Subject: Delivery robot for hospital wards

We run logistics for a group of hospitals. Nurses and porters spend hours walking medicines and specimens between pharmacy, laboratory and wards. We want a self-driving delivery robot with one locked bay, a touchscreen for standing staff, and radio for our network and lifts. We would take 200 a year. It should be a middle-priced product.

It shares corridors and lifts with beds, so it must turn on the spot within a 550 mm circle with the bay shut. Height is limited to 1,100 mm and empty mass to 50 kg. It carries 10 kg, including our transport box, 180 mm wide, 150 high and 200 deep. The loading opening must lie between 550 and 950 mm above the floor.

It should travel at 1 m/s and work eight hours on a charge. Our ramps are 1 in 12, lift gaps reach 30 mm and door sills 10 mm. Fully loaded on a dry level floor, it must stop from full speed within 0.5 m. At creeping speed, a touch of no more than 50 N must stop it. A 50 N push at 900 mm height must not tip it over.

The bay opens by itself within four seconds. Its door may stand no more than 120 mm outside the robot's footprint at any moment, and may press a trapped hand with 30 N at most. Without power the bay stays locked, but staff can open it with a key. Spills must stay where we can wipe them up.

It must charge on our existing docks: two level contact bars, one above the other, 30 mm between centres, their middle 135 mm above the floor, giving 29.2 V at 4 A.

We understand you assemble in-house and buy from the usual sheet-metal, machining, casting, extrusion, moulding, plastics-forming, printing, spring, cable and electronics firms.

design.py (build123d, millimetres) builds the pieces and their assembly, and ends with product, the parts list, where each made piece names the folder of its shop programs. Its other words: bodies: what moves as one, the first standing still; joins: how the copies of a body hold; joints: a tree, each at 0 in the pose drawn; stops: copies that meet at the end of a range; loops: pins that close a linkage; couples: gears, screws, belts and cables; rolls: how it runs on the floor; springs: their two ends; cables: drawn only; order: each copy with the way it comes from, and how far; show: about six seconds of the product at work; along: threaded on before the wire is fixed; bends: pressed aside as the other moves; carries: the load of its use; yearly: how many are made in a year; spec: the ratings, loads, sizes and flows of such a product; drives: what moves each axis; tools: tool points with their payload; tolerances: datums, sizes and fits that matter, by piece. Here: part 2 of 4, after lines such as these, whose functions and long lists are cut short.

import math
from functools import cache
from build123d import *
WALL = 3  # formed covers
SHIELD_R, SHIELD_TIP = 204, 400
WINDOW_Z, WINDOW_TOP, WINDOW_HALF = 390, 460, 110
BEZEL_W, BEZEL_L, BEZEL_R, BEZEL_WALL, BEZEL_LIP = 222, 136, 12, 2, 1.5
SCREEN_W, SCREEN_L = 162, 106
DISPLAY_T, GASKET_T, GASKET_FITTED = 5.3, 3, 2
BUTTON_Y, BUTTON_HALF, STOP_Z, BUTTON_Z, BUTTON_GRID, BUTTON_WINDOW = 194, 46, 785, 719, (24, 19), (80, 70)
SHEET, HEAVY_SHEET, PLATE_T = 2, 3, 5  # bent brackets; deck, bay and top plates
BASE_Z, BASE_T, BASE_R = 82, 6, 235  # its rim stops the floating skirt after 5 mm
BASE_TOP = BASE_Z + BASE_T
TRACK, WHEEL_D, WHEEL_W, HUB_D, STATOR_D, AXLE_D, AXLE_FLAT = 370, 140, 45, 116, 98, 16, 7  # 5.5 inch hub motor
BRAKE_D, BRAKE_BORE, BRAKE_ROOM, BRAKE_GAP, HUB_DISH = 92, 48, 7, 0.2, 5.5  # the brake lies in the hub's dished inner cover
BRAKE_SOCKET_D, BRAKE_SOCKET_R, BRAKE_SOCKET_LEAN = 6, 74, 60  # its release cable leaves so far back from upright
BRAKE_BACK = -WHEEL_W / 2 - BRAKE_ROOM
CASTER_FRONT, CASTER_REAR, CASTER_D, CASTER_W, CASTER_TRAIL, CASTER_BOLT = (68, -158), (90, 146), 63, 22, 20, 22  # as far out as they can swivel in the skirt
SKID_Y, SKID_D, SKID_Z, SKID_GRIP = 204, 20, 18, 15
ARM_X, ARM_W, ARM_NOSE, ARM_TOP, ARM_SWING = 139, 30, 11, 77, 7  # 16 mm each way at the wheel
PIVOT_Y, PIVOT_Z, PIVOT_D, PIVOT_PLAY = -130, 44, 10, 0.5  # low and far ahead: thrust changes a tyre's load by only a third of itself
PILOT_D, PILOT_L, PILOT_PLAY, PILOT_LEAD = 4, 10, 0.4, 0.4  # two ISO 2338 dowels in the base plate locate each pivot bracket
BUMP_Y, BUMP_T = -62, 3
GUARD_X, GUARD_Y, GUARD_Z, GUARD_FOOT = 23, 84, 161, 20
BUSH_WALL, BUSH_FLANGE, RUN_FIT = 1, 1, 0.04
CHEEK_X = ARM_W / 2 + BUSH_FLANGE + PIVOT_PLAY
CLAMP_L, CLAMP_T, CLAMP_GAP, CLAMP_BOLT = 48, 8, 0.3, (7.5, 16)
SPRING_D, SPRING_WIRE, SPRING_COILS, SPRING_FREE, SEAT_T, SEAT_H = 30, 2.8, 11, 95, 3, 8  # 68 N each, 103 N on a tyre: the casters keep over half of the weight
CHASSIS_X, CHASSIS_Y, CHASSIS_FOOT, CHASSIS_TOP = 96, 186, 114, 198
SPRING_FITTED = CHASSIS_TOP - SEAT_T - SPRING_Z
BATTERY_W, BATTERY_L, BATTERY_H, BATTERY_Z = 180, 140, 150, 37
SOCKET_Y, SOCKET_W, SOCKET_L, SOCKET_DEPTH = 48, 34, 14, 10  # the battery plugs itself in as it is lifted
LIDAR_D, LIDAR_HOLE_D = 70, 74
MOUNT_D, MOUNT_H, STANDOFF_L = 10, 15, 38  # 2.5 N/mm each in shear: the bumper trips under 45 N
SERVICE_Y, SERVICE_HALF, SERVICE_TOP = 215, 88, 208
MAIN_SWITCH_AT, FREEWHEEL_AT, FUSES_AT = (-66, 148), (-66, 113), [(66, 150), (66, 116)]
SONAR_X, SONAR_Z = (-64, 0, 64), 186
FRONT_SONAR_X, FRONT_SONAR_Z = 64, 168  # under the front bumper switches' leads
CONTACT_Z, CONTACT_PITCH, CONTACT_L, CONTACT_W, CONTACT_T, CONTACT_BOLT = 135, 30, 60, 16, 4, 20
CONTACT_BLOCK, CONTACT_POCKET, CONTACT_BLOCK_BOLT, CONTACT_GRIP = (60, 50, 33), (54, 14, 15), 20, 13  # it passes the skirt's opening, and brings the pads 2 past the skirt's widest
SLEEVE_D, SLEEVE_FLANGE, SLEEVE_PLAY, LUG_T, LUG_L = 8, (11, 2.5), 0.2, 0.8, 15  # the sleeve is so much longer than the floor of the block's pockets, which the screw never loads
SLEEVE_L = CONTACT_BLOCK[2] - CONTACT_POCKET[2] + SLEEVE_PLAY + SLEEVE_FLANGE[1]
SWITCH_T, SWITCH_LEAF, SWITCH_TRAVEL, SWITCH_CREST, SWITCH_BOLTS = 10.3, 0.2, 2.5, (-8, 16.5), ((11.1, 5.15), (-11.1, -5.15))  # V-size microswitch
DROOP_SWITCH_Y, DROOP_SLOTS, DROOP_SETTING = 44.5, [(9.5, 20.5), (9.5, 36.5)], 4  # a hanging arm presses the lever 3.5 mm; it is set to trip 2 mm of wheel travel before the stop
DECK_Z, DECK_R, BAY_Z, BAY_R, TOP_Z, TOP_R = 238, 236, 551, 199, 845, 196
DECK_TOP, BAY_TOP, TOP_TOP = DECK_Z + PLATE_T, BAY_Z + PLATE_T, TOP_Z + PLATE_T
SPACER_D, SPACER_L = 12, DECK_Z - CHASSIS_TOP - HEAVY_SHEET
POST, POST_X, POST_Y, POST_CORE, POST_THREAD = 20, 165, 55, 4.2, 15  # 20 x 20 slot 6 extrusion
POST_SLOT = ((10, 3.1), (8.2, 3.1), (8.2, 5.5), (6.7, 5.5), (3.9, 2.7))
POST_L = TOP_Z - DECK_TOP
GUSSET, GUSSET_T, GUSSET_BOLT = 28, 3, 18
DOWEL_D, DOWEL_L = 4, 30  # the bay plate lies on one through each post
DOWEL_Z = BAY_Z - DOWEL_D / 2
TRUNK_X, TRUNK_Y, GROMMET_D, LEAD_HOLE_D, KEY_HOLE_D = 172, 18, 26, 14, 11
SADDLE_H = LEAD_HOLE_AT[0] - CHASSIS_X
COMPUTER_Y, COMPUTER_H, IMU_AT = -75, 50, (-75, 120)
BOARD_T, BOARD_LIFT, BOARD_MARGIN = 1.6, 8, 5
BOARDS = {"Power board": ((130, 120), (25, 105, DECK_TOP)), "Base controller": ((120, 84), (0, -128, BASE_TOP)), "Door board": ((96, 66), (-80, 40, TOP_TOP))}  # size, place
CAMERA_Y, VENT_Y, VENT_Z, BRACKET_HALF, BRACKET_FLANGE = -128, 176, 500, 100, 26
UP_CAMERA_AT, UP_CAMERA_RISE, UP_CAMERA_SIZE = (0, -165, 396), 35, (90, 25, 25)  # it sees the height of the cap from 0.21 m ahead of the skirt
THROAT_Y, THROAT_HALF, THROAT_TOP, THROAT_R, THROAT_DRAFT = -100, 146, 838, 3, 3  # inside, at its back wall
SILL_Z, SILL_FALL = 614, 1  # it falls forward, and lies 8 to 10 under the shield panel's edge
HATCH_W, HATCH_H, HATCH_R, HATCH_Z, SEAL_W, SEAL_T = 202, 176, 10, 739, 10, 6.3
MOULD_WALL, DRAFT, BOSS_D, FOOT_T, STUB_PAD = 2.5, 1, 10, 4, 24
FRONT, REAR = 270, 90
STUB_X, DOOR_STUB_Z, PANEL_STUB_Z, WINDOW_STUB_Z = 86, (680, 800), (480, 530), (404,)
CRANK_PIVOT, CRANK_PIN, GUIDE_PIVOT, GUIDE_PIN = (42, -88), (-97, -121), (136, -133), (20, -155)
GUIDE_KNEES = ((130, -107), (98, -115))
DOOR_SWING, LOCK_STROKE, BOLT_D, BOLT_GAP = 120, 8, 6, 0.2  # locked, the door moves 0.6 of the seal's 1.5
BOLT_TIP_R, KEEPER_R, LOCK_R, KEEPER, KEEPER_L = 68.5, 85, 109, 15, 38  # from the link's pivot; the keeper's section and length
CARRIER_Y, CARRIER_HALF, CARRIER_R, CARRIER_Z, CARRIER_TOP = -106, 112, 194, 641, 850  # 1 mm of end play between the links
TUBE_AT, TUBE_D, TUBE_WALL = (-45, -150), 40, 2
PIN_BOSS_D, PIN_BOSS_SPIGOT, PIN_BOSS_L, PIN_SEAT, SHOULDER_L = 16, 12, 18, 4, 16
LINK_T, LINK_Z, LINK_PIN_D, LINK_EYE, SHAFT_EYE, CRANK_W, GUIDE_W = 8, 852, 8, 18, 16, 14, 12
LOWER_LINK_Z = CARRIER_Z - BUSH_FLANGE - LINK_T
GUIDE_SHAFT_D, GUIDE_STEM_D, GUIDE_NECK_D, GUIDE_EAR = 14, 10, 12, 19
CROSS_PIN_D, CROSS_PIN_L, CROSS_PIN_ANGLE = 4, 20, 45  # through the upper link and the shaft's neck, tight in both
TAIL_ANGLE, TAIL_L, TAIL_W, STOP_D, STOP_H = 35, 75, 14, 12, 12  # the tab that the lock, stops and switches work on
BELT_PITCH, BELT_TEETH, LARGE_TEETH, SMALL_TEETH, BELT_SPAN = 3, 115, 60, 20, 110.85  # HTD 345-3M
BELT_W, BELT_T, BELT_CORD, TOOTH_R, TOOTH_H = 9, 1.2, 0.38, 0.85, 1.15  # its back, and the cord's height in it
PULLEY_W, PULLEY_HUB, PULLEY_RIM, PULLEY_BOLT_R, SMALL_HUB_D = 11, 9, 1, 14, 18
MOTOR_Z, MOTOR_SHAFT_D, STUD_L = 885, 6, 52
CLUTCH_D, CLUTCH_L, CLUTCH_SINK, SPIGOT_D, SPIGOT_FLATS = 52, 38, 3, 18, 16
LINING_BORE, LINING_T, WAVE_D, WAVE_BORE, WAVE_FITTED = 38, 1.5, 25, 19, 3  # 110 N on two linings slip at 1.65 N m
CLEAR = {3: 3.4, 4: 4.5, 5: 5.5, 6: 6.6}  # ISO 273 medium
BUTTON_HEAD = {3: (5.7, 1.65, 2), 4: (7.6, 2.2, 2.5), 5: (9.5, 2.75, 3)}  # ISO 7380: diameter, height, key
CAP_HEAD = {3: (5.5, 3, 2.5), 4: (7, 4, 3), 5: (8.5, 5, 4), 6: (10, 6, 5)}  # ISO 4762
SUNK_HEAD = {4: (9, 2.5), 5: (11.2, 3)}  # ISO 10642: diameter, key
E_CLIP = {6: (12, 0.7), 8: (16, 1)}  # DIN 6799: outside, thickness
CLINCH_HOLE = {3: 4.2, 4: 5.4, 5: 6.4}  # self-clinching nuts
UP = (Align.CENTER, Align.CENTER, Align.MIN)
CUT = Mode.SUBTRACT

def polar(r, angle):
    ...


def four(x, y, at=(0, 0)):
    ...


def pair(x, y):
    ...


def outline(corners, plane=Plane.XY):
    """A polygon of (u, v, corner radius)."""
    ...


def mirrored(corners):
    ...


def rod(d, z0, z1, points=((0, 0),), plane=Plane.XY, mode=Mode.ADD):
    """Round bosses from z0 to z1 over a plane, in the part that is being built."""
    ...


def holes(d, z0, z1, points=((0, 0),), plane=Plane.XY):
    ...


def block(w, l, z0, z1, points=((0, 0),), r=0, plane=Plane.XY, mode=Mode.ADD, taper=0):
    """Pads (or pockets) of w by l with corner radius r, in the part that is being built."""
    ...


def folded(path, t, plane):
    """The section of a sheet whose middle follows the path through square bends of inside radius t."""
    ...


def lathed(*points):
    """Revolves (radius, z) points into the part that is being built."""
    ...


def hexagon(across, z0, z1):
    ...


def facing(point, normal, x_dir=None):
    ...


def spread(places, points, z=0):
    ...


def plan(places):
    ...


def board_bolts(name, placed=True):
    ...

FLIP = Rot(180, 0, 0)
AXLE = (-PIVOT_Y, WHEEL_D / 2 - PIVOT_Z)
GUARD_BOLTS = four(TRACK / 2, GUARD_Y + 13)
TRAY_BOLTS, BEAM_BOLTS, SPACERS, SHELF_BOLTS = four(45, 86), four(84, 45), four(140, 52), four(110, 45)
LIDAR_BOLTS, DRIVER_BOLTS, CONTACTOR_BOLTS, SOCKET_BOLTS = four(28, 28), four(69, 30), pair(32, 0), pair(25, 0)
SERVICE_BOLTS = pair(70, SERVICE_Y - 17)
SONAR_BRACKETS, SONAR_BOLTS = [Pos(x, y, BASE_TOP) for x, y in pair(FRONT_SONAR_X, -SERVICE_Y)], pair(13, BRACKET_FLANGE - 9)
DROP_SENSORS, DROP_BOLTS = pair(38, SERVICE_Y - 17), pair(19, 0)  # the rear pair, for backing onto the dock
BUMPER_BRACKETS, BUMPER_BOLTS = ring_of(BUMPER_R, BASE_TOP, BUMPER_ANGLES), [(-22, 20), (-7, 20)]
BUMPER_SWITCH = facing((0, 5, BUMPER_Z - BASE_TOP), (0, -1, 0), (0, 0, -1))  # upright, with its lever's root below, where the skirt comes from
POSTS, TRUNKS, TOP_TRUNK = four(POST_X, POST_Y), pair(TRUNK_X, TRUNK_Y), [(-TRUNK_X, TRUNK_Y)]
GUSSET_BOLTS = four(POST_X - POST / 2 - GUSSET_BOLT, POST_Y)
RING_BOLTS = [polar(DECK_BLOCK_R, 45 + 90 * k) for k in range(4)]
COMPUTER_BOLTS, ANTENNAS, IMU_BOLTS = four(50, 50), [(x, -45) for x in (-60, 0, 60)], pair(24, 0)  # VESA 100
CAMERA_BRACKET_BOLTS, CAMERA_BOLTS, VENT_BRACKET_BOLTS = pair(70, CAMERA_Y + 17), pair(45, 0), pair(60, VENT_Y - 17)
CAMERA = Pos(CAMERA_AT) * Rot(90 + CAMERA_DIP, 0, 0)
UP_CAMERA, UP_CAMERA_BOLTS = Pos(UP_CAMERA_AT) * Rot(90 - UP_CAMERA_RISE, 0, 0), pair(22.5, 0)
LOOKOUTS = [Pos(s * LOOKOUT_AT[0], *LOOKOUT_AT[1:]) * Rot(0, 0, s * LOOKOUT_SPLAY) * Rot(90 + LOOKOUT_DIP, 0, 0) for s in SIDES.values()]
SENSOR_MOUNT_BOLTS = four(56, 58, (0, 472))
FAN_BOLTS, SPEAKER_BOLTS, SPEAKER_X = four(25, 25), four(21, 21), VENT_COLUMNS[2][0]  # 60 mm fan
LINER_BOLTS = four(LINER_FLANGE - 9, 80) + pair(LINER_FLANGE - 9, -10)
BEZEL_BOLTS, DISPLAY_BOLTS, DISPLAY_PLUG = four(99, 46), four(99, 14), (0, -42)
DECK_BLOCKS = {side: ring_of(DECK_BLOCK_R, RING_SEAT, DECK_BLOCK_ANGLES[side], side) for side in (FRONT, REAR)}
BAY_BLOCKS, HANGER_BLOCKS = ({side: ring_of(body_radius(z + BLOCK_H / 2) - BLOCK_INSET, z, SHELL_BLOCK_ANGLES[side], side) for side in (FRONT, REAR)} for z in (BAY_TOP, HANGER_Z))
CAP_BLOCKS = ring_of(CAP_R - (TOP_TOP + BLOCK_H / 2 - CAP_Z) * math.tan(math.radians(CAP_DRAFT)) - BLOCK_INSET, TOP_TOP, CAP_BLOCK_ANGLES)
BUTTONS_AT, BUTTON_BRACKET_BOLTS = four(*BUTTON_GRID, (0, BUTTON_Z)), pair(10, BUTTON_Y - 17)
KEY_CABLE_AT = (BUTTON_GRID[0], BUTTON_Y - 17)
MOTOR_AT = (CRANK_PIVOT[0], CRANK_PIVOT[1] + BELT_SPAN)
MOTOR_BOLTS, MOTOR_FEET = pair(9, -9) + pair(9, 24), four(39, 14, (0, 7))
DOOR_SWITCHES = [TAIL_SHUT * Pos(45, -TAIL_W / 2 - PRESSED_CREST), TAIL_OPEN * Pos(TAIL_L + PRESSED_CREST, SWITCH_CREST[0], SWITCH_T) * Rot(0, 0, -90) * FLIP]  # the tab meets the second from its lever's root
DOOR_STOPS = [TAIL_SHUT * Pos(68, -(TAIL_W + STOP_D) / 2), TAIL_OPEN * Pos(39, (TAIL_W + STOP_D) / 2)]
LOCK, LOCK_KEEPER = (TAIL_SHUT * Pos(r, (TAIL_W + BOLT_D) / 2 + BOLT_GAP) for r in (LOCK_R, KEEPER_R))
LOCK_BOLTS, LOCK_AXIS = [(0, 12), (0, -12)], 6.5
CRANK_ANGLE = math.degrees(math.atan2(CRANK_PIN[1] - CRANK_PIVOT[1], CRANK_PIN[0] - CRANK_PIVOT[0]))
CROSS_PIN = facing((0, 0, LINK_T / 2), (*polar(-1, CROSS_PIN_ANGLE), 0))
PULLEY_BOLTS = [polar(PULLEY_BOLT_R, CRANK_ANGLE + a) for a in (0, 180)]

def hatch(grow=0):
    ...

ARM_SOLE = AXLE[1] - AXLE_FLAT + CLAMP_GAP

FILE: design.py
def arm_profile():
    """Its mouth takes the base plate's edge, and each jaw lands flat on its bump stop at full swing."""
    y, z = AXLE
    back, under, over = y + CLAMP_L / 2, BASE_Z - BUMP_T - PIVOT_Z, BASE_TOP + BUMP_T - PIVOT_Z
    jaw = lambda v, turn, *ends: [(*tuple(Vector(u, v).rotate(Axis.Z, turn))[:2], r) for u, r in ends]
    with BuildSketch(Plane.YZ) as sketch:
        add(outline([(-ARM_NOSE, -ARM_NOSE, 6), (92, 1, 6), (100, ARM_SOLE, 7), (back, ARM_SOLE, 2), (back, ARM_TOP, 6), (52, ARM_TOP, 12),
                     *jaw(over, ARM_SWING, (58, 1), (92, 7)), *jaw(under, -ARM_SWING, (84, 7), (56, 6)), (-ARM_NOSE, ARM_NOSE, 6)]))
        with Locations((y, z - AXLE_D)):
            SlotCenterToCenter(2 * AXLE_D, AXLE_D, rotation=90, mode=CUT)
    return sketch.sketch.face()


@cache
def make_suspension_arm():
    """Around the pivot. Each arm rides on its own spring, and the four casters hold the body upright."""
    with BuildPart() as part:
        extrude(arm_profile(), ARM_W / 2, both=True)
        holes(PIVOT_D + 2 * BUSH_WALL, -ARM_W, ARM_W, plane=Plane.YZ)
        chamfer([e for e in edges().filter_by(GeomType.CIRCLE) if e.is_closed], 0.5)
        holes(6, ARM_SOLE, ARM_SOLE + 14, four(*CLAMP_BOLT, (0, AXLE[0])))
        holes(5, ARM_SOLE, ARM_SOLE + 18, four(*CLAMP_BOLT, (0, AXLE[0])))
        holes(5, ARM_TOP - 11, ARM_TOP, [(0, AXLE[0])])
        holes(4.2, ARM_TOP - 14, ARM_TOP, [(0, AXLE[0])])
    return part.part


@cache
def make_axle_clamp():
    with BuildPart() as part:
        block(ARM_W, CLAMP_L, 0, CLAMP_T)
        holes(CLEAR[6], 0, CLAMP_T, four(*CLAMP_BOLT))
    return part.part


@cache
def make_skid():
    """From its sole up; it meets the floor before the robot can tip over its casters."""
    r, bore, seat, top = SKID_D / 2, CLEAR[6] / 2, BASE_Z - SKID_Z - SKID_GRIP, BASE_Z - SKID_Z
    with BuildPart() as part:
        lathed((5.5, 0), (r - 2, 0), (r, 2), (r, top), (bore, top), (bore, seat), (5.5, seat))
    return part.part


@cache
def make_wheel_guard():
    """Keeps the cables off the tyre."""
    y, edge, foot, top = GUARD_Y + SHEET / 2, GUARD_Y + GUARD_FOOT, SHEET / 2, GUARD_Z - BASE_TOP + SHEET / 2
    with BuildPart() as part:
        extrude(folded([(-edge, foot), (-y, foot), (-y, top), (y, top), (y, foot), (edge, foot)], SHEET, Plane.YZ), GUARD_X, both=True)
        holes(CLEAR[4], 0, SHEET, [(0, y) for _, y in GUARD_BOLTS[::2]])
    return part.part


@cache
def make_bumper_bracket():
    """Under its switch's middle, x outward; the slots set the lever's gap."""
    web = Plane(BUMPER_SWITCH)
    y, foot, top = web.origin.Y + HEAVY_SHEET / 2, HEAVY_SHEET / 2, web.origin.Z + 15.5
    with BuildPart() as part:
        extrude(folded([(28, foot), (y, foot), (y, top)], HEAVY_SHEET, Plane.YZ), 40, both=True)
        extrude(outline([(-30, 0, 0), (1, 0, 0), (1, 15, 0), (9.5, top - 35, 0), (9.5, top, 3), (-12, top, 3), (-30, 15, 0)], Plane.XZ), 40, both=True, mode=Mode.INTERSECT)
        holes(3, -HEAVY_SHEET, 0, SWITCH_BOLTS, web)
        with BuildSketch():
            with Locations(*BUMPER_BOLTS):
                SlotCenterToCenter(4, CLEAR[4])
        extrude(amount=HEAVY_SHEET, mode=CUT)
    return part.part


@cache
def make_sonar_bracket():
    """Its outer face on y = 0, its foot on the base plate."""
    y, foot, sensor = SHEET / 2, SHEET / 2, FRONT_SONAR_Z - BASE_TOP
    with BuildPart() as part:
        extrude(folded([(BRACKET_FLANGE, foot), (y, foot), (y, sensor + 16)], SHEET, Plane.YZ), 20, both=True)
        holes(CLEAR[4], 0, SHEET, SONAR_BOLTS)
        holes(18.3, -SHEET, 0, [(0, sensor)], Plane.XZ)
    return part.part


@cache
def make_switch_plate():
    """Under a wheel-drop switch, either face up; the slots set where it trips."""
    with BuildPart() as part:
        with BuildSketch():
            add(outline([(-15.5, -9.5, 2), (15.5, -9.5, 2), (15.5, 46, 4), (1.5, 46, 4), (1.5, 9.5, 3), (-15.5, 9.5, 2)]))
            with Locations(*DROOP_SLOTS):
                SlotCenterToCenter(DROOP_SETTING, CLEAR[4], rotation=90, mode=CUT)
        extrude(amount=HEAVY_SHEET)
        holes(3, 0, HEAVY_SHEET, four(*SWITCH_BOLTS[0]))
    return part.part


def grooved_end(d, groove, z, end):
    """(radius, z) of a pin from its clip groove, which starts at z, to its chamfered end."""
    r, top = (d - RUN_FIT) / 2, z + E_CLIP[groove][1] + 0.05
    return [(r, z), (groove / 2, z), (groove / 2, top), (r, top), (r, end - 0.5), (r - 0.5, end), (0, end)]


PIN_GRIP = 2 * (CHEEK_X + HEAVY_SHEET) + 0.5


@cache
def make_pivot_pin():
    with BuildPart() as part:
        lathed((0, -2), (6.5, -2), (6.5, 0), ((PIVOT_D - RUN_FIT) / 2, 0), *grooved_end(PIVOT_D, 8, PIN_GRIP, PIN_GRIP + 3.5))
    return part.part


@cache
def make_pilot_dowel():
    with BuildPart() as part:
        rod(PILOT_D, 0, PILOT_L)
        chamfer(edges().filter_by(GeomType.CIRCLE), PILOT_LEAD)
    return part.part


@cache
def make_spring():
    """The room that the coil takes as fitted."""
    with BuildPart() as part:
        rod(SPRING_D, 0, SPRING_FITTED)
        holes(SPRING_D - 2 * SPRING_WIRE, 0, SPRING_FITTED)
    return part.part


@cache
def make_spring_seat():
    bore, spigot, rim = CLEAR[5] / 2, SPRING_D / 2 - SPRING_WIRE - 0.5, SPRING_D / 2 + 1
    with BuildPart() as part:
        lathed((bore, 0), (rim, 0), (rim, SEAT_T), (spigot, SEAT_T), (spigot, SEAT_H - 1), (spigot - 1, SEAT_H), (bore, SEAT_H))
    return part.part


@cache
def make_deck_spacer():
    with BuildPart() as part:
        rod(SPACER_D, 0, SPACER_L)
        holes(4.2, 0, SPACER_L)
        holes(5, 0, 12)
        holes(5, SPACER_L - 14, SPACER_L)
    return part.part


def make_service_bracket():
    y, z = SERVICE_Y - SHEET / 2, BASE_TOP + SHEET / 2
    web = Plane.XZ.offset(-SERVICE_Y)
    with BuildPart() as part:
        extrude(folded([(SERVICE_Y - BRACKET_FLANGE, z), (y, z), (y, SERVICE_TOP)], SHEET, Plane.YZ), SERVICE_HALF, both=True)
        fillet(edges().filter_by(Axis.Y).group_by(Axis.Z)[-1], 6)
        holes(CLEAR[5], BASE_TOP, BASE_TOP + SHEET, SERVICE_BOLTS)
        holes(12, BASE_TOP, BASE_TOP + SHEET, DROP_SENSORS)
        holes(18.3, 0, SHEET, [(x, SONAR_Z) for x in SONAR_X], web)
        holes(22.3, 0, SHEET, [MAIN_SWITCH_AT, FREEWHEEL_AT, *FUSES_AT], web)
        holes(CLINCH_HOLE[4], 0, SHEET, pair(CONTACT_BLOCK_BOLT, CONTACT_Z), web)
        block(*CONTACT_POCKET[:2], 0, SHEET, [(0, CONTACT_Z + s * CONTACT_PITCH / 2) for s in (1, -1)], 4, web, CUT)
    return part.part


def make_contact_block():
    w, l, h = CONTACT_BLOCK
    with BuildPart() as part:
        block(w, l, 0, h)
        block(*CONTACT_POCKET[:2], 0, CONTACT_POCKET[2], [(0, s * CONTACT_PITCH / 2) for s in (1, -1)], 4, mode=CUT)  # for the terminals
        holes(SLEEVE_D + 0.2, 0, h, four(CONTACT_BOLT, CONTACT_PITCH / 2))
        holes(CLEAR[4], 0, h, pair(CONTACT_BLOCK_BOLT, 0))
        holes(8.5, CONTACT_GRIP, h, pair(CONTACT_BLOCK_BOLT, 0))
    return part.part


@cache
def make_charging_contact():
    with BuildPart() as part:
        block(CONTACT_L, CONTACT_W, 0, CONTACT_T, r=3)
        with Locations(*[(x, y, CONTACT_T) for x, y in pair(CONTACT_BOLT, 0)]):
            CounterSinkHole(CLEAR[4] / 2, SUNK_HEAD[4][0] / 2, counter_sink_angle=90)
    return part.part


@cache
def make_terminal_sleeve():
    """From the pad's back inward: pad, sleeve, lug, washer and nut are clamped metal to metal."""
    bore, r, rim, under = CLEAR[4] / 2, SLEEVE_D / 2, SLEEVE_FLANGE[0] / 2, SLEEVE_L - SLEEVE_FLANGE[1]
    with BuildPart() as part:
        lathed((bore, 0), (r - 0.3, 0), (r, 0.3), (r, under), (rim, under), (rim, SLEEVE_L), (bore, SLEEVE_L))
    return part.part


# ================================================================ upper frame
def make_deck():
    with BuildPart() as part:
        rod(2 * DECK_R, 0, PLATE_T)
        holes(GROMMET_D, 0, PLATE_T, TRUNKS)
        holes(CLEAR[5], 0, PLATE_T, POSTS + SPACERS)
        holes(CLEAR[4], 0, PLATE_T, plan(spread([Pos(0, COMPUTER_Y)], COMPUTER_BOLTS)))
        holes(4, 0, PLATE_T, RING_BOLTS + plan(DECK_BLOCKS[FRONT] + DECK_BLOCKS[REAR]))
        holes(3, 0, PLATE_T, board_bolts("Power board") + plan(spread([Pos(IMU_AT)], IMU_BOLTS)))
    return part.part


def post_section():
    half = POST / 2
    side = [(half, 1 - half), *[(x, -y) for x, y in POST_SLOT], *POST_SLOT[::-1], (half, half - 1)]
    return [(c * x - s * y, s * x + c * y) for c, s in ((1, 0), (0, 1), (-1, 0), (0, -1)) for x, y in side]


@cache
def make_post():
    with BuildPart() as part:
        with BuildSketch():
            Polygon(*post_section(), align=None)
            Circle(POST_CORE / 2, mode=CUT)
        extrude(amount=POST_L)
        holes(5, 0, POST_THREAD)
        holes(5, POST_L - POST_THREAD, POST_L)
        holes(DOWEL_D, -POST, POST, [(0, DOWEL_Z - DECK_TOP)], Plane.XZ)
    return part.part


def make_bay_plate():
    with BuildPart() as part:
        rod(2 * BAY_R, 0, PLATE_T)
        block(POST + 1, POST + 1, 0, PLATE_T, POSTS, 1, mode=CUT)
        block(190, 60, 0, PLATE_T, [(0, 20)], 15, mode=CUT)
        holes(GROMMET_D, 0, PLATE_T, TRUNKS)
        holes(LINK_PIN_D + 2 * BUSH_WALL, 0, PLATE_T, [GUIDE_PIVOT])
        holes(5, 0, PLATE_T, GUSSET_BOLTS)
        holes(4, 0, PLATE_T, CAMERA_BRACKET_BOLTS + VENT_BRACKET_BOLTS + plan(BAY_BLOCKS[FRONT] + BAY_BLOCKS[REAR]))
    return part.part


def make_top_plate():
    front, (x, y) = THROAT_Y - 3, GUIDE_PIVOT
    with BuildPart() as part:
        with BuildSketch():
            Circle(TOP_R)
            with Locations((0, front - 50)):
                Rectangle(2 * TOP_R, 100, mode=CUT)
            with Locations((x, (y + front) / 2)):
                SlotCenterToCenter(front - y, GUIDE_EAR, rotation=90)
            fillet([v for v in vertices() if abs(v.Y - front) < 0.01], 4)
        extrude(amount=PLATE_T)
        holes(GROMMET_D, 0, PLATE_T, TOP_TRUNK)
        holes(GUIDE_NECK_D + 2 * BUSH_WALL, 0, PLATE_T, [GUIDE_PIVOT])
        holes(KEY_HOLE_D, 0, PLATE_T, [KEY_CABLE_AT])
        holes(CLEAR[5], 0, PLATE_T, POSTS + BUTTON_BRACKET_BOLTS)
        holes(5, 0, PLATE_T, plan(spread([LOCK_KEEPER], LOCK_BOLTS)))
        holes(4, 0, PLATE_T, LINER_BOLTS + plan(CAP_BLOCKS + HANGER_BLOCKS[FRONT] + HANGER_BLOCKS[REAR] + spread([Pos(MOTOR_AT)], MOTOR_FEET)))
        holes(3, 0, PLATE_T, board_bolts("Door board") + plan(spread(DOOR_SWITCHES, SWITCH_BOLTS) + spread([LOCK], LOCK_BOLTS)))
        with Locations(Pos(CRANK_PIVOT) * FLIP):
            CounterSinkHole(CLEAR[4] / 2, SUNK_HEAD[4][0] / 2, counter_sink_angle=90)
        with Locations(*[Pos(p) * FLIP for p in plan(DOOR_STOPS)]):
            CounterSinkHole(CLEAR[5] / 2, SUNK_HEAD[5][0] / 2, counter_sink_angle=90)
    return part.part


def hanging_bracket(web, way, bottom, t=SHEET, top=BAY_Z, half=BRACKET_HALF):
    """An angle under a plate, in the part that is being built: its outer face at y = web, its flange toward way."""
    y, z = web + way * t / 2, top - t / 2
    extrude(folded([(y, bottom), (y, z), (web + way * BRACKET_FLANGE, z)], t, Plane.YZ), half, both=True)


def make_camera_bracket():
    web = Plane.XZ.offset(-CAMERA_Y - HEAVY_SHEET)
    with BuildPart() as part:
        hanging_bracket(CAMERA_Y, 1, WINDOW_Z + 2, HEAVY_SHEET)
        fillet(edges().filter_by(Axis.Y).group_by(Axis.Z)[0], 6)
        holes(CLEAR[4], BAY_Z - HEAVY_SHEET, BAY_Z, CAMERA_BRACKET_BOLTS)
        holes(CLEAR[4], 0, HEAVY_SHEET, [p for z in PANEL_STUB_Z + WINDOW_STUB_Z for p in pair(STUB_X, z)], web)
        holes(CLEAR[4], 0, HEAVY_SHEET, SENSOR_MOUNT_BOLTS, web)
        block(64, 84, 0, HEAVY_SHEET, [(0, 488)], 8, web, CUT)  # for the sensors' leads
    return part.part


def make_sensor_mount():
    """Aims one depth camera and the front drop sensors down through the camera window, and the other camera up."""
    web, seat, up = Plane.XZ.offset(-CAMERA_Y), Plane(CAMERA), Plane(UP_CAMERA)
    high, low = (up.from_local_coords((0, s * UP_CAMERA_SIZE[1] / 2)) for s in (1, -1))
    cheek = [(high.Y, high.Z, 0), (low.Y, low.Z, 0), (low.Y + WALL, low.Z - 2, 0), (CAMERA_Y, 396, 0), (CAMERA_Y, 424, 0)]
    with BuildPart() as part:
        block(126, 145, 0, WALL, [(0, 466.5)], 6, web)
        rod(BOSS_D, 0, 10, SENSOR_MOUNT_BOLTS, web)
        block(110, 26, -25, 0, r=4, plane=seat)
        block(70, UP_CAMERA_SIZE[1], -WALL, 0, plane=up)
        for x in (-35, 35):
            extrude(outline(cheek, Plane.YZ.offset(x)), WALL / 2, both=True)
        for place in LOOKOUTS:
            block(50, 16, -62, 0, r=3, plane=Plane(place))
        split(bisect_by=web)
        block(24, 16, -30, 0, r=3, plane=seat, mode=CUT)
        holes(CLEAR[3], -WALL, 0, CAMERA_BOLTS, seat)
        holes(7, -30, -WALL, CAMERA_BOLTS, seat)
        block(20, 14, -WALL, 0, r=3, plane=up, mode=CUT)
        holes(CLEAR[3], -WALL, 0, UP_CAMERA_BOLTS, up)
        for place in LOOKOUTS:
            holes(11, -62, 0, plane=Plane(place))
            holes(3.8, -7, 0, DROP_BOLTS, Plane(place))
        holes(4.8, 0, 10, SENSOR_MOUNT_BOLTS, web)
    return part.part


def make_button_bracket():
    """Holds the buttons on the frame, so that the rear shell comes off without a lead."""
    web = Plane.XZ.offset(-BUTTON_Y)
    with BuildPart() as part:
        hanging_bracket(BUTTON_Y, -1, BUTTON_Z - BUTTON_HALF, HEAVY_SHEET, TOP_Z, BUTTON_HALF)
        fillet(edges().filter_by(Axis.Y).group_by(Axis.Z)[0], 6)
        holes(CLINCH_HOLE[5], TOP_Z - HEAVY_SHEET, TOP_Z, BUTTON_BRACKET_BOLTS)
        holes(KEY_HOLE_D, TOP_Z - HEAVY_SHEET, TOP_Z, [KEY_CABLE_AT])
        holes(22.3, 0, HEAVY_SHEET, [(0, STOP_Z), BUTTONS_AT[0]], web)  # IEC 60947-5-1 D22
        holes(19.3, 0, HEAVY_SHEET, BUTTONS_AT[1:], web)
    return part.part


def make_vent_bracket():
    web = Plane.XZ.offset(-VENT_Y).shift_origin((0, VENT_Y, VENT_Z))
    with BuildPart() as part:
        hanging_bracket(VENT_Y, -1, VENT_Z - 38)
        fillet(edges().filter_by(Axis.Y).group_by(Axis.Z)[0], 6)
        holes(CLEAR[4], BAY_Z - SHEET, BAY_Z, VENT_BRACKET_BOLTS)
        holes(57, 0, SHEET, plane=web)
        holes(45, 0, SHEET, pair(SPEAKER_X, 0), web)
        holes(CLINCH_HOLE[3], 0, SHEET, FAN_BOLTS + plan(spread(map(Pos, pair(SPEAKER_X, 0)), SPEAKER_BOLTS)), web)
    return part.part


def make_display_clamp():
    with BuildPart() as part:
        block(BEZEL_W - 10, 44, 0, SHEET, r=4)
        holes(CLEAR[3], 0, SHEET, DISPLAY_BOLTS)
    return part.part


def make_display_gasket():
    with BuildPart() as part:
        block(SCREEN_W + 14, SCREEN_L + 14, 0, GASKET_T, r=1)
        block(SCREEN_W + 2, SCREEN_L + 2, 0, GASKET_T, r=1, mode=CUT)
    return part.part


def bare_board(name):
    with BuildPart() as part:
        block(*BOARDS[name][0], 0, BOARD_T)
        holes(3.2, 0, BOARD_T, board_bolts(name, placed=False))
    return part.part


def make_power_board():
    return bare_board("Power board")


def make_base_controller():
    return bare_board("Base controller")


def make_door_board():
    return bare_board("Door board")

# ================================================================ door drive
def make_door_carrier():
    t = HEAVY_SHEET
    y, low, high = CARRIER_Y - t / 2, CARRIER_Z + t / 2, CARRIER_TOP - t / 2
    with BuildPart() as part:
        extrude(folded([(-SHIELD_R, low), (y, low), (y, high), (-SHIELD_R, high)], t, Plane.YZ), CARRIER_HALF, both=True)
        rod(2 * CARRIER_R, CARRIER_Z, CARRIER_TOP, mode=Mode.INTERSECT)
        fillet([e for e in edges().filter_by(Axis.Z) if e.length < 2 * t and e.center().Y < CARRIER_Y - 20 and abs(e.center().X) > CARRIER_HALF - 1], 10)
        holes(PIN_BOSS_SPIGOT, CARRIER_Z, CARRIER_TOP, [GUIDE_PIN])
        holes(PIN_BOSS_SPIGOT, CARRIER_TOP - t, CARRIER_TOP, [CRANK_PIN])
        holes(CLEAR[4], 0, t, [p for z in DOOR_STUB_Z for p in pair(STUB_X, z)], Plane.XZ.offset(-CARRIER_Y))
    return part.part


TUBE_L = CARRIER_TOP - CARRIER_Z - 2 * HEAVY_SHEET


def make_torsion_tube():
    """Welded between the carrier's flanges, so that the locked top holds the door's foot too."""
    with BuildPart() as part:
        rod(TUBE_D, 0, TUBE_L)
        holes(TUBE_D - 2 * TUBE_WALL, 0, TUBE_L)
    return part.part


@cache
def make_pin_boss():
    """From the carrier's outer face inward; its counterbore locates the shoulder of an ISO 7379 screw."""
    seat, spigot, r = LINK_PIN_D / 2, (PIN_BOSS_SPIGOT - RUN_FIT) / 2, PIN_BOSS_D / 2
    with BuildPart() as part:
        lathed((seat, 0), (spigot - 0.5, 0), (spigot, -0.5), (spigot, -HEAVY_SHEET), (r, -HEAVY_SHEET), (r, -PIN_BOSS_L), (3, -PIN_BOSS_L), (3, -PIN_SEAT), (seat, -PIN_SEAT))
    return part.part


def make_driven_link():
    """Around its pivot."""
    pin = Vector(CRANK_PIN) - Vector(CRANK_PIVOT)
    with BuildPart() as part:
        with BuildSketch():
            SlotCenterPoint(pin / 2, pin, CRANK_W)
            SlotCenterToCenter(2 * PULLEY_BOLT_R - 8, LINK_EYE, rotation=CRANK_ANGLE)
            with Locations(polar(TAIL_L / 2, TAIL_ANGLE)):
                RectangleRounded(TAIL_L, TAIL_W, 2, rotation=TAIL_ANGLE)
            with Locations(pin):
                Circle(LINK_EYE / 2)
        extrude(amount=LINK_T)
        holes(LINK_PIN_D + 2 * BUSH_WALL, 0, LINK_T, [(0, 0), (pin.X, pin.Y)])
        holes(4, 0, LINK_T, PULLEY_BOLTS)
    return part.part


def guide_link(eye):
    """Around its shaft; the knees take it round the door jamb."""
    points = [Vector(p) - Vector(GUIDE_PIVOT) for p in (GUIDE_PIVOT, *GUIDE_KNEES, GUIDE_PIN)]
    with BuildPart() as part:
        with BuildSketch():
            with BuildLine():
                FilletPolyline(*points, radius=GUIDE_W)
                offset(amount=GUIDE_W / 2)
            make_face()
            Circle(eye / 2)
            with Locations(points[-1]):
                Circle(LINK_EYE / 2)
        extrude(amount=LINK_T, dir=(0, 0, 1))
        holes(LINK_PIN_D + 2 * BUSH_WALL, 0, LINK_T, [(points[-1].X, points[-1].Y)])
    return part.part


def upper_guide_blank():
    """Its eye is drawn out along the cross pin."""
    with BuildPart() as part:
        add(guide_link(SHAFT_EYE - 1))
        with BuildSketch():
            SlotOverall(CROSS_PIN_L, SHAFT_EYE, rotation=CROSS_PIN_ANGLE)
        extrude(amount=LINK_T)
        holes(GUIDE_NECK_D, 0, LINK_T)
    return part.part


def make_upper_guide_link():
    with BuildPart() as part:
        add(upper_guide_blank())
        holes(CROSS_PIN_D, -CROSS_PIN_L, CROSS_PIN_L, plane=Plane(CROSS_PIN))
    return part.part


def make_lower_guide_link():
    with BuildPart() as part:
        add(guide_link(LINK_EYE))
        holes(GUIDE_STEM_D + 0.3, 0, LINK_T)
    return part.part


SHAFT_Z = BAY_TOP + BUSH_FLANGE
V_RING_Z = SILL_Z + (GUIDE_PIVOT[1] - THROAT_Y) * math.tan(math.radians(SILL_FALL)) - 0.25  # its lip is drawn into the sill that it presses on
SHAFT_FOOT, SHAFT_SEAT, SHAFT_NECK, SHAFT_END = -8, LOWER_LINK_Z + LINK_T - SHAFT_Z, TOP_Z - 2.5 - SHAFT_Z, LINK_Z + LINK_T + 2 - SHAFT_Z


def make_guide_shaft():
    """The lower link is welded against its shoulder; the neck is drilled together with the upper link, in a jig that lines up both door pins."""
    r, stem, journal, neck = GUIDE_SHAFT_D / 2, GUIDE_STEM_D / 2, (LINK_PIN_D - RUN_FIT) / 2, (GUIDE_NECK_D - RUN_FIT / 2) / 2
    with BuildPart() as part:
        lathed((0, SHAFT_FOOT), (journal - 0.5, SHAFT_FOOT), (journal, SHAFT_FOOT + 0.5), (journal, 0), (stem, 0), (stem, SHAFT_SEAT), (r, SHAFT_SEAT), (r, SHAFT_NECK), (neck, SHAFT_NECK), (neck, SHAFT_END - 0.5), (neck - 0.5, SHAFT_END), (0, SHAFT_END))
        holes(CROSS_PIN_D, -r, r, plane=Plane(Pos(0, 0, LINK_Z - SHAFT_Z) * CROSS_PIN))
    return part.part


PULLEY_Z = LINK_Z + LINK_T
STUD_GROOVE = PULLEY_Z + CLUTCH_L + BUSH_FLANGE + 0.3 - TOP_TOP
CLUTCH_FLANGE, PRESSURE_Z = PULLEY_HUB - LINING_T, PULLEY_HUB + PULLEY_W + LINING_T


def make_pulley_stud():
    collar = LINK_Z - BUSH_FLANGE - TOP_TOP
    with BuildPart() as part:
        lathed((0, 0), (7.5, 0), (7.5, collar), ((LINK_PIN_D - RUN_FIT) / 2, collar), *grooved_end(LINK_PIN_D, 6, STUD_GROOVE, STUD_L))
        holes(4, 0, 10)
        holes(3.3, 0, 13)
    return part.part


@cache
def make_door_stop():
    with BuildPart() as part:
        rod(STOP_D, 0, STOP_H)
        holes(5, 0, STOP_H)
    return part.part


def make_lock_keeper():
    """Guides the bolt next to the link's tab, and takes a pull on the door off the solenoid."""
    with BuildPart() as part:
        block(KEEPER, KEEPER_L, 0, KEEPER)
        with Locations(facing((KEEPER / 2, 0, LOCK_AXIS), (1, 0, 0))):
            CounterSinkHole((BOLT_D + 0.1) / 2, BOLT_D / 2 + 0.5, counter_sink_angle=90)
        holes(CLEAR[5], 0, KEEPER, LOCK_BOLTS)
    return part.part


def make_clutch_hub():
    """Screwed to the driven link; the large pulley turns on its spigot between two linings, and its end is threaded M18 x 1."""
    bore, r, spigot, crest, neck = LINK_PIN_D / 2 + BUSH_WALL, CLUTCH_D / 2, (SPIGOT_D - RUN_FIT) / 2, SPIGOT_D / 2, SPIGOT_FLATS / 2
    with BuildPart() as part:
        lathed((bore, 0), (r, 0), (r, CLUTCH_FLANGE), (spigot, CLUTCH_FLANGE), (spigot, PRESSURE_Z), (crest, PRESSURE_Z + 1), (crest, CLUTCH_L - 0.7), (crest - 0.7, CLUTCH_L), (bore, CLUTCH_L))
        block(4, SPIGOT_D, PRESSURE_Z - 1, CLUTCH_L, pair(neck + 2, 0), mode=CUT)
        holes(CLEAR[4], 0, CLUTCH_FLANGE, PULLEY_BOLTS)
        holes(8, CLUTCH_FLANGE - CLUTCH_SINK, CLUTCH_FLANGE, PULLEY_BOLTS)
    return part.part


def make_pressure_plate():
    """Slides on the hub's flats, so that slipping never turns the nuts."""
    with BuildPart() as part:
        with BuildSketch() as bore:
            Circle(SPIGOT_D / 2 + 0.15)
            Rectangle(SPIGOT_FLATS + 0.3, CLUTCH_D, mode=Mode.INTERSECT)
        rod(CLUTCH_D, 0, HEAVY_SHEET)
        extrude(bore.sketch, HEAVY_SHEET, mode=CUT)
    return part.part


def make_motor_bracket():
    """Around the motor's shaft; the slots tension the belt."""
    x, edge, foot, top = 25, 48, SHEET / 2, MOTOR_Z - TOP_TOP - SHEET / 2
    with BuildPart() as part:
        extrude(folded([(-edge, foot), (-x, foot), (-x, top), (x, top), (x, foot), (edge, foot)], SHEET, Plane.XZ.offset(-7)), 26, both=True)
        holes(CLEAR[3], top - SHEET, top + SHEET, MOTOR_BOLTS)
        holes(MOTOR_SHAFT_D + 3, top - SHEET, top + SHEET)
        with BuildSketch():
            with Locations(*MOTOR_FEET):
                SlotCenterToCenter(6, CLEAR[4], rotation=90)
        extrude(amount=SHEET, mode=CUT)
    return part.part


# ================================================================ bought parts
@cache
def make_button_screw(d, length):
    head, height, key = BUTTON_HEAD[d]
    with BuildPart() as part:
        lathed((0, -length), (0.38 * d, -length), (d / 2, 0.12 * d - length), (d / 2, 0), (head / 2, 0), (head / 2, 0.2 * height), (0.4 * head, 0.65 * height), (0.24 * head, height), (0, height))
        extrude(outline([(*polar(key / math.sqrt(3), 60 * k), 0) for k in range(6)], Plane.XY.offset(height)), -0.6 * height, mode=CUT)
    return part.part


def socket_head(head, height, key):
    rod(head, 0, height)
    extrude(outline([(*polar(key / math.sqrt(3), 60 * k), 0) for k in range(6)], Plane.XY.offset(height)), -0.55 * height, mode=CUT)


@cache
def make_cap_screw(d, length):
    with BuildPart() as part:
        rod(d, -length, 0)
        socket_head(*CAP_HEAD[d])
    return part.part


@cache
def make_countersunk_screw(d, length):
    head, key = SUNK_HEAD[d]
    r = (head - RUN_FIT) / 2
    with BuildPart() as part:
        lathed((0, -length), (d / 2, -length), (d / 2, d / 2 - r), (r, 0), (0, 0))
        extrude(outline([(*polar(key / math.sqrt(3), 60 * k), 0) for k in range(6)]), -0.45 * d, mode=CUT)
    return part.part


@cache
def make_shoulder_screw():
    """ISO 7379, 8 x 16."""
    with BuildPart() as part:
        rod(6, -SHOULDER_L - 11, -SHOULDER_L)
        rod(LINK_PIN_D - RUN_FIT, -SHOULDER_L, 0)
        socket_head(13, 5.5, 4)
    return part.part


@cache
def make_sleeve(bore, outside, z0, z1):
    """Washers, heat-set inserts, set screws, dowels and sealed bearings."""
    with BuildPart() as part:
        rod(outside, z0, z1)
        if bore:
            holes(bore, z0, z1)
    return part.part


@cache
def make_nut(d, across, height, collar=0):
    with BuildPart() as part:
        hexagon(across, 0, height)
        if collar:
            rod(0.94 * across, height, height + collar)
        holes(d, 0, height + collar)
    return part.part


@cache
def make_clinch_nut(d, outside, height):
    with BuildPart() as part:
        lathed((d / 2, -0.9), (CLINCH_HOLE[d] / 2, -0.9), (CLINCH_HOLE[d] / 2, 0), (outside / 2, 0), (outside / 2, height), (d / 2, height))
    return part.part


@cache
def make_e_clip(groove):
    outside, t = E_CLIP[groove]
    with BuildPart() as part:
        rod(outside, 0, t)
        holes(groove, 0, t)
        block(outside, 0.85 * groove, 0, t, [(outside / 2, 0)], mode=CUT)
    return part.part


@cache
def make_bush(d, length):
    """Flange on z = 0, sleeve below."""
    r, end = d / 2, BUSH_FLANGE - length
    with BuildPart() as part:
        lathed((r + 0.02, end), (r + BUSH_WALL - 0.4, end), (r + BUSH_WALL, end + 0.4), (r + BUSH_WALL, 0), (r + 3.5, 0), (r + 3.5, BUSH_FLANGE), (r + 0.5, BUSH_FLANGE), (r + 0.02, BUSH_FLANGE - 0.5))
    return part.part


@cache
def make_standoff(d, across, length):
    with BuildPart() as part:
        hexagon(across, 0, length)
        rod(d, -d - 2, 0)
        holes(d, length - 2 * d, length)
    return part.part


@cache
def make_rubber_mount():
    with BuildPart() as part:
        rod(MOUNT_D, 0, MOUNT_H)
        rod(4, -6, 0)
        holes(4, MOUNT_H - 5, MOUNT_H)
    return part.part


@cache
def make_ring_lug():
    """Its barrel points along x."""
    with BuildPart() as part:
        rod(8, 0, LUG_T)
        block(LUG_L, 3, 0, LUG_T, [(LUG_L / 2, 0)])
        rod(4.4, LUG_L - 7, LUG_L, [(0, 2.4)], Plane.YZ)
        holes(3, LUG_L - 7, LUG_L, [(0, 2.4)], Plane.YZ)
        holes(4.3, 0, LUG_T)
    return part.part


def make_door_seal():
    """A foot and a thin lip, which the door's carrier bends back."""
    foot = 1.5  # the lip is drawn as fitted; free it stands 7.5 high and is squeezed by a fifth
    with BuildPart() as part:
        for lip, mode in ((0.7, Mode.ADD), (0, CUT)):
            loft([Pos(0, 0, foot) * hatch(SEAL_W - 2 + lip), Pos(0, 0, SEAL_T) * hatch(1 + lip)], ruled=True, mode=mode)
        extrude(hatch(SEAL_W) - hatch(3), foot)
    return part.part


def make_v_ring():
    """Stretched on the guide shaft's stem; its lip, at z = 0, runs on the sill."""
    r = GUIDE_STEM_D / 2
    with BuildPart() as part:
        lathed((r - 0.15, 1.5), (r + 2.4, 0), (r + 3, 0), (r + 3, 0.5), (r + 0.8, 2), (r + 3, 2), (r + 3, 4.8), (r - 0.15, 4.8))
    return part.part


@cache
def make_trunk_holder():
    """Its foot lies in a post's slot, whose face is y = 0."""
    loop = [(TRUNK_X - POST_X, TRUNK_Y - POST_Y + POST / 2)]
    with BuildPart() as part:
        block(10, 1.2, -3, 3, [(0, 2.4)])
        block(6, 1.8, -3, 3, [(0, 0.9)])
        block(14, 20, -3, 3, [(0, -10)], 1)
        rod(20, -2, 2, loop)
        holes(17.4, -3, 3, loop)
    return part.part


@cache
def make_cable_saddle():
    with BuildPart() as part:
        block(19, 19, 0, 2, r=2)
        block(5, 5, 2, SADDLE_H)
        rod(9.4, -2.5, 2.5, [(0, SADDLE_H)], Plane.XZ)
        holes(6.4, -3, 3, [(0, SADDLE_H)], Plane.XZ)
    return part.part


@cache
def make_bump_stop():
    with BuildPart() as part:
        lathed((0, 0), (8, 0), (7.2, -BUMP_T), (0, -BUMP_T))
    return part.part


@cache
def make_grommet(hole, t):
    r = hole / 2
    with BuildPart() as part:
        lathed((r - 3, -3, 1), (r - 0.5, -3), (r + 0.8, 0), (r, 0), (r, t), (r + 3, t), (r + 3, t + 2, 1), (r - 3, t + 2, 1))
    return part.part


@cache
def make_gusset():
    """Its corner at the origin, its legs along +x and -z."""
    with BuildPart() as part:
        extrude(outline([(0, 0, 0), (0, -GUSSET, 0), (GUSSET_T, -GUSSET, 0), (GUSSET, -GUSSET_T, 0), (GUSSET, 0, 0)], Plane.XZ), POST / 2, both=True)
        block(GUSSET, POST - 5, -GUSSET, -GUSSET_T, [(GUSSET / 2 + GUSSET_T, 0)], mode=CUT)
        holes(CLEAR[5] + 0.5, -GUSSET_T, 0, [(GUSSET_BOLT, 0)])
        holes(CLEAR[5] + 0.5, 0, GUSSET_T, [(0, -GUSSET_BOLT)], Plane.YZ)
    return part.part


@cache
def make_slot_nut():
    """z = 0 is the post's face."""
    with BuildPart() as part:
        extrude(outline(mirrored([(3.4, -4.8, 0), (5, -3.2, 0), (5, -1.8, 0), (2.9, -1.8, 0), (2.9, -0.6, 0)]), Plane.YZ), 5, both=True)
        holes(5, -5, 0)
    return part.part


AXLE_END = ARM_X - ARM_W / 2 - TRACK / 2


@cache
def make_hub_motor_stator():
    """The hollow axle with its flat, and the wound stack."""
    with BuildPart() as part:
        rod(AXLE_D, AXLE_END, AXLE_END + ARM_W)
        block(2, AXLE_D, AXLE_END, AXLE_END + ARM_W, [(AXLE_FLAT + 1, 0)], mode=CUT)
        rod(20, AXLE_END + ARM_W, -WHEEL_W / 2 - 1)
        rod(16.96, -WHEEL_W / 2 - 1, 20)
        lathed((0, -9.9), (11, -9.9), (11, -3), (30, -3), (30, -12), (STATOR_D / 2, -12), (STATOR_D / 2, 12), (30, 12), (30, 3), (11, 3), (11, 9.9), (0, 9.9))
        holes(8, AXLE_END, AXLE_END + 6)
    return part.part


@cache
def make_hub_motor_rotor():
    """The hub with its magnets and side cover."""
    w, gap = WHEEL_W / 2, STATOR_D / 2 + 0.5
    cover = [(gap, -14), (22, -14), (22, -10), (17.5, -10), (17.5, -20), (9, -20), (9, -w), (22, -w), (22, HUB_DISH - w), (gap, HUB_DISH - w), (gap, -w), (HUB_D / 2, -w)]
    with BuildPart() as part:
        lathed(*cover, (HUB_D / 2, w), (0, w), (0, 20.5), (14, 20.5), (14, 20), (17.5, 20), (17.5, 10), (22, 10), (22, 18), (gap, 18))
    return part.part


@cache
def make_hub_brake():
    """Magnet and sprung lining on the axle; the lining closes its gap to the hub's cover unless current or the release cable draws it back."""
    bore, r, face, plate = BRAKE_BORE / 2, BRAKE_D / 2, HUB_DISH - WHEEL_W / 2 - BRAKE_GAP, BRAKE_BACK + BRAKE_SOCKET_D
    with BuildPart() as part:
        lathed((10, BRAKE_BACK), (r, BRAKE_BACK), (r, face), (r - 12, face), (r - 12, face - 2), (bore, face - 2), (bore, plate), (10, plate))
        block(16, 16, BRAKE_BACK, plate, [(-r, 0)], 3)
        rod(BRAKE_SOCKET_D - 0.5, -BRAKE_SOCKET_R, -r, [(0, BRAKE_BACK + BRAKE_SOCKET_D / 2)], Plane.YZ)
    return part.part


@cache
def make_tyre():
    with BuildPart() as part:
        lathed((HUB_D / 2, -WHEEL_W / 2), (WHEEL_D / 2, -WHEEL_W / 2, 8), (WHEEL_D / 2, WHEEL_W / 2, 8), (HUB_D / 2, WHEEL_W / 2))
    return part.part


@cache
def make_caster_plate():
    """z = 0 is its mounting face."""
    with BuildPart() as part:
        block(60, 60, -3, 0, r=6)
        lathed((0, -3), (18, -3), (18, -8), (6, -8), (6, -13.2), (11, -13.2), (11, -16), (0, -16))
        holes(CLEAR[5], -3, 0, four(CASTER_BOLT, CASTER_BOLT))
    return part.part


@cache
def make_caster_fork():
    axle = CASTER_D / 2 - BASE_Z
    with BuildPart() as part:
        extrude(outline([(-15, -13, 0), (CASTER_TRAIL - 8, axle - 9, 8), (CASTER_TRAIL + 11, axle - 9, 8), (15, -13, 0)], Plane.YZ), CASTER_W / 2 + 3, both=True)
        block(CASTER_W + 0.6, 100, -BASE_Z, -13, mode=CUT)
        rod(43, -13.1, -8.05)
        holes(12.1, -14, -8)
        rod(8, -CASTER_W / 2 - 4, CASTER_W / 2 + 4, [(CASTER_TRAIL, axle)], Plane.YZ)
    return part.part


@cache
def make_caster_wheel():
    with BuildPart() as part:
        lathed((4.05, -CASTER_W / 2), (CASTER_D / 2, -CASTER_W / 2, 5), (CASTER_D / 2, CASTER_W / 2, 5), (4.05, CASTER_W / 2))
    return part.part


def make_battery():
    with BuildPart() as part:
        block(BATTERY_W, BATTERY_L, 0, BATTERY_H, r=6)
        fillet(edges().group_by(Axis.Z)[0] + edges().group_by(Axis.Z)[-1], 3)
        block(SOCKET_W + 0.4, SOCKET_L + 0.4, BATTERY_H - SOCKET_DEPTH - 2, BATTERY_H, [(0, SOCKET_Y)], 3, mode=CUT)  # the connector stays 2 off its floor
    return part.part


def make_battery_connector():
    """z = 0 is its mounting face; its nose finds the battery's socket."""
    with BuildPart() as part:
        block(SOCKET_W, SOCKET_L, 0, CHASSIS_TOP - SHEET - BATTERY_Z - BATTERY_H + SOCKET_DEPTH, r=3)
        chamfer(edges().group_by(Axis.Z)[-1], 2)
        block(60, 16, 0, SHEET, r=4)
        holes(CLEAR[3], 0, SHEET, SOCKET_BOLTS)
    return part.part


def make_contactor():
    with BuildPart() as part:
        block(74, 16, 0, SHEET, r=4)
        block(40, 44, 0, 42, r=4)
        rod(6, 42, 48, [(0, 12), (0, -12)])
        block(6, 10, 24, 32, [(23, 0)])
        holes(CLEAR[4], 0, SHEET, CONTACTOR_BOLTS)
    return part.part


@cache
def make_fuse_holder():
    """Its cap unscrews from outside and brings the fuse with it."""
    with BuildPart() as part:
        lathed((0, -48), (9, -48), (9, -12), (11, -12), (11, 0), (14, 0), (14, 3), (10, 3), (10, 16, 2), (0, 16))
    return part.part


def make_servo_driver():
    with BuildPart() as part:
        block(150, 97, 0, SHEET, r=3)
        block(124, 97, 0, 28, r=3)
        block(132, 44, 5, 22)
        holes(CLEAR[4], 0, SHEET, DRIVER_BOLTS)
    return part.part


def make_lidar():
    with BuildPart() as part:
        block(77, 77, 0, 20, r=12)
        lathed((0, 20), (LIDAR_D / 2, 20), (LIDAR_D / 2 - 1, 39, 3), (0, 39))
        holes(3, 0, 6, LIDAR_BOLTS)
    return part.part


def make_depth_camera():
    with BuildPart() as part:
        block(160, 30, 0, 40, r=8)
        holes(12, 39, 40, [(x, 0) for x in (-38, 12, 38)])
        holes(3, 0, 6, CAMERA_BOLTS)
        block(14, 8, -8, 0)
    return part.part


def make_upward_depth_camera():
    w, l, h = UP_CAMERA_SIZE
    with BuildPart() as part:
        block(w, l, 0, h, r=10)
        holes(8, h - 1, h, [(x, 0) for x in (-25, 0, 25)])
        holes(3, 0, 6, UP_CAMERA_BOLTS)
        block(14, 8, -8, 0)
    return part.part


@cache
def make_drop_sensor():
    with BuildPart() as part:
        block(46, 8, 0, 1.5, r=3)
        block(30, 13, 0, 13, r=1)
        rod(8, 13, 15, pair(9, 0))
        block(8, 5, -7, 0)
        holes(3.2, 0, 2, DROP_BOLTS)
    return part.part


COMPUTER_PORTS = {name: (x, 66, 20) for name, x in (("serial", -64), ("lidar", -48), ("display", -32), ("inertial", -16), ("camera", 0), ("left speaker", 16), ("right speaker", 32), ("supply", 48), ("service", 64))} | {"upward camera": (16, 66, 33)}


def make_computer():
    with BuildPart() as part:
        block(150, 120, 0, COMPUTER_H, r=4)
        block(6, 90, COMPUTER_H - 10, COMPUTER_H, [(12 * k, 15) for k in range(-5, 6)], mode=CUT)
        for x, _, z in COMPUTER_PORTS.values():
            block(12, 12, z - 4, z + 4, [(x, 60)])
        holes(4, 0, 8, COMPUTER_BOLTS)
        rod(6, COMPUTER_H, COMPUTER_H + 6, ANTENNAS)
    return part.part


@cache
def make_antenna():
    with BuildPart() as part:
        lathed((3, 0), (5, 0), (5, 20), (3.5, 90, 2), (0, 90), (0, 7), (3, 7))
    return part.part


def make_inertial_unit():
    with BuildPart() as part:
        block(56, 36, 0, SHEET, r=3)
        block(38, 36, 0, 20, r=3)
        holes(CLEAR[3], 0, SHEET, IMU_BOLTS)
    return part.part


def make_led_strip():
    with BuildPart() as part:
        lathed((DECK_R - 11, 0), (DECK_R - 11, -3, 2), (DECK_R - 1, -3, 2), (DECK_R - 1, 0))
    return part.part


def make_touchscreen():
    with BuildPart() as part:
        block(SCREEN_W + 14, SCREEN_L + 14, 0, DISPLAY_T, r=1)
        block(12, 6, -3, 0, [DISPLAY_PLUG])
    return part.part


def make_fan():
    with BuildPart() as part:
        block(60, 60, 0, 10, r=4)
        holes(57, 0, 10)
        rod(24, 0, 10)
        block(58, 3, 0, 1.5)
        with Locations(*[Rot(0, 0, 360 * k / 7) * Pos(19, 0, 6) * Rot(30, 0, 0) for k in range(7)]):
            Box(17, 10, 1)
        holes(CLEAR[3], 0, 10, FAN_BOLTS)
    return part.part


@cache
def make_speaker():
    with BuildPart() as part:
        block(52, 52, 0, SHEET, r=5)
        lathed((0, SHEET), (23, SHEET), (14, 12), (14, 22), (0, 22))
        Cone(21, 8, 7, align=UP, mode=CUT)
        holes(CLEAR[3], 0, SHEET, SPEAKER_BOLTS)
    return part.part


@cache
def make_microswitch():
    with BuildPart() as part:
        block(28, 16, 0, SWITCH_T, r=2)
        block(3, 1.4, 3, 7, [(11, 8.7)])
        holes(3.2, 0, SWITCH_T, SWITCH_BOLTS)
    return part.part


@cache
def make_microswitch_lever(pressed=0):
    x, y, root = SWITCH_CREST[0], SWITCH_CREST[1] - pressed, 9.4 + SWITCH_LEAF
    face = [(12.5, root, 0), (9, root, 0), (x + 1, y, 0), (x - 1, y, 0), (x - 5, y - 2.5, 0)]
    with BuildPart() as part:
        extrude(outline(face + [(u, v - SWITCH_LEAF, r) for u, v, r in reversed(face)], Plane.XY.offset(3)), 4)
    return part.part


def make_stop_button():
    """Panel parts stand on the panel's outer face, z = 0."""
    with BuildPart() as part:
        lathed((0, -34), (10, -34), (10, -14), (11, -14), (11, 0), (15, 0), (15, 16), (9, 16), (9, 22), (20, 22), (20, 33, 8), (0, 34))
    return part.part


@cache
def make_push_button():
    with BuildPart() as part:
        lathed((0, -26), (8, -26), (8, -14), (9.5, -14), (9.5, 0), (11, 0), (10, 2), (8, 2), (8, 1.5), (0, 1.5))
    return part.part


def make_key_release():
    with BuildPart() as part:
        lathed((0, -26), (8, -26), (8, -12), (9.5, -12), (9.5, 0), (11.5, 0), (10, 3), (0, 3))
        block(8, 1.6, -8, 3, mode=CUT)
    return part.part


def make_service_port():
    with BuildPart() as part:
        lathed((0, -24), (11, -24), (11, 0), (13.5, 0), (13, 2), (0, 2))
        block(5.5, 13, -8, 2, mode=CUT)
    return part.part


def make_main_switch():
    with BuildPart() as part:
        lathed((0, -34), (10.5, -34), (10.5, -12), (11, -12), (11, 0), (15, 0), (15, 4), (0, 4))
        block(5, 24, 4, 15, r=2)
    return part.part


def make_freewheel_knob():
    """A quarter turn takes its crank past centre, with the release cables of both brakes drawn."""
    with BuildPart() as part:
        lathed((0, -40), (10.5, -40), (10.5, -12), (11, -12), (11, 0), (16, 0), (16, 4), (0, 4))
        block(26, 6, 4, 15, r=2)
        rod(6, -46, -40, pair(5, 0))
    return part.part


@cache
def make_ultrasonic_sensor():
    with BuildPart() as part:
        lathed((0, -16), (9, -16), (9, 0), (11, 0), (11, 3), (9, 3), (9, 16), (7, 16), (7, 15), (0, 15))
    return part.part


def make_door_gearmotor():
    """Around its output shaft; z = 0 is its mounting face."""
    with BuildPart() as part:
        block(32, 46, 0, 25, [(0, 8)], 3)
        rod(24.4, -62, -31, [(0, 13)], Plane.XZ)
        rod(21, -74, -62, [(0, 13)], Plane.XZ)
        holes(MOTOR_SHAFT_D + 0.05, 0, 18)
        holes(3, 0, 6, MOTOR_BOLTS)
    return part.part


def make_door_gearmotor_shaft():
    with BuildPart() as part:
        rod(MOTOR_SHAFT_D - RUN_FIT / 2, PULLEY_Z - MOTOR_Z, 17.9)
        block(MOTOR_SHAFT_D, 1, PULLEY_Z - MOTOR_Z, -10, [(0, MOTOR_SHAFT_D / 2)], mode=CUT)
    return part.part


def pitch_radius(teeth):
    return teeth * BELT_PITCH / 2 / math.pi


def toothed(teeth, z, start=0):
    """An HTD 3M wheel, in the part that is being built."""
    r = pitch_radius(teeth) - BELT_CORD
    with BuildSketch(Plane.XY.offset(z)) as sketch:
        Circle(r)
        with PolarLocations(r, teeth, start):
            SlotOverall(2 * (TOOTH_H + 0.1), 2 * (TOOTH_R + 0.1), mode=CUT)
    extrude(sketch.sketch, PULLEY_W)


def make_large_pulley():
    with BuildPart() as part:
        toothed(LARGE_TEETH, 0)
        holes(SPIGOT_D + 2 * BUSH_WALL, 0, PULLEY_W)
    return part.part


def make_small_pulley():
    with BuildPart() as part:
        toothed(SMALL_TEETH, PULLEY_HUB, 180 / SMALL_TEETH)
        rod(SMALL_HUB_D, 0, PULLEY_HUB)
        for z in (PULLEY_HUB - PULLEY_RIM, PULLEY_HUB + PULLEY_W):
            rod(SMALL_HUB_D + 5, z, z + PULLEY_RIM)
        holes(MOTOR_SHAFT_D, 0, PULLEY_HUB + PULLEY_W + PULLEY_RIM)
        holes(4, -SMALL_HUB_D, 0, [(0, PULLEY_HUB / 2)], Plane.XZ)
    return part.part
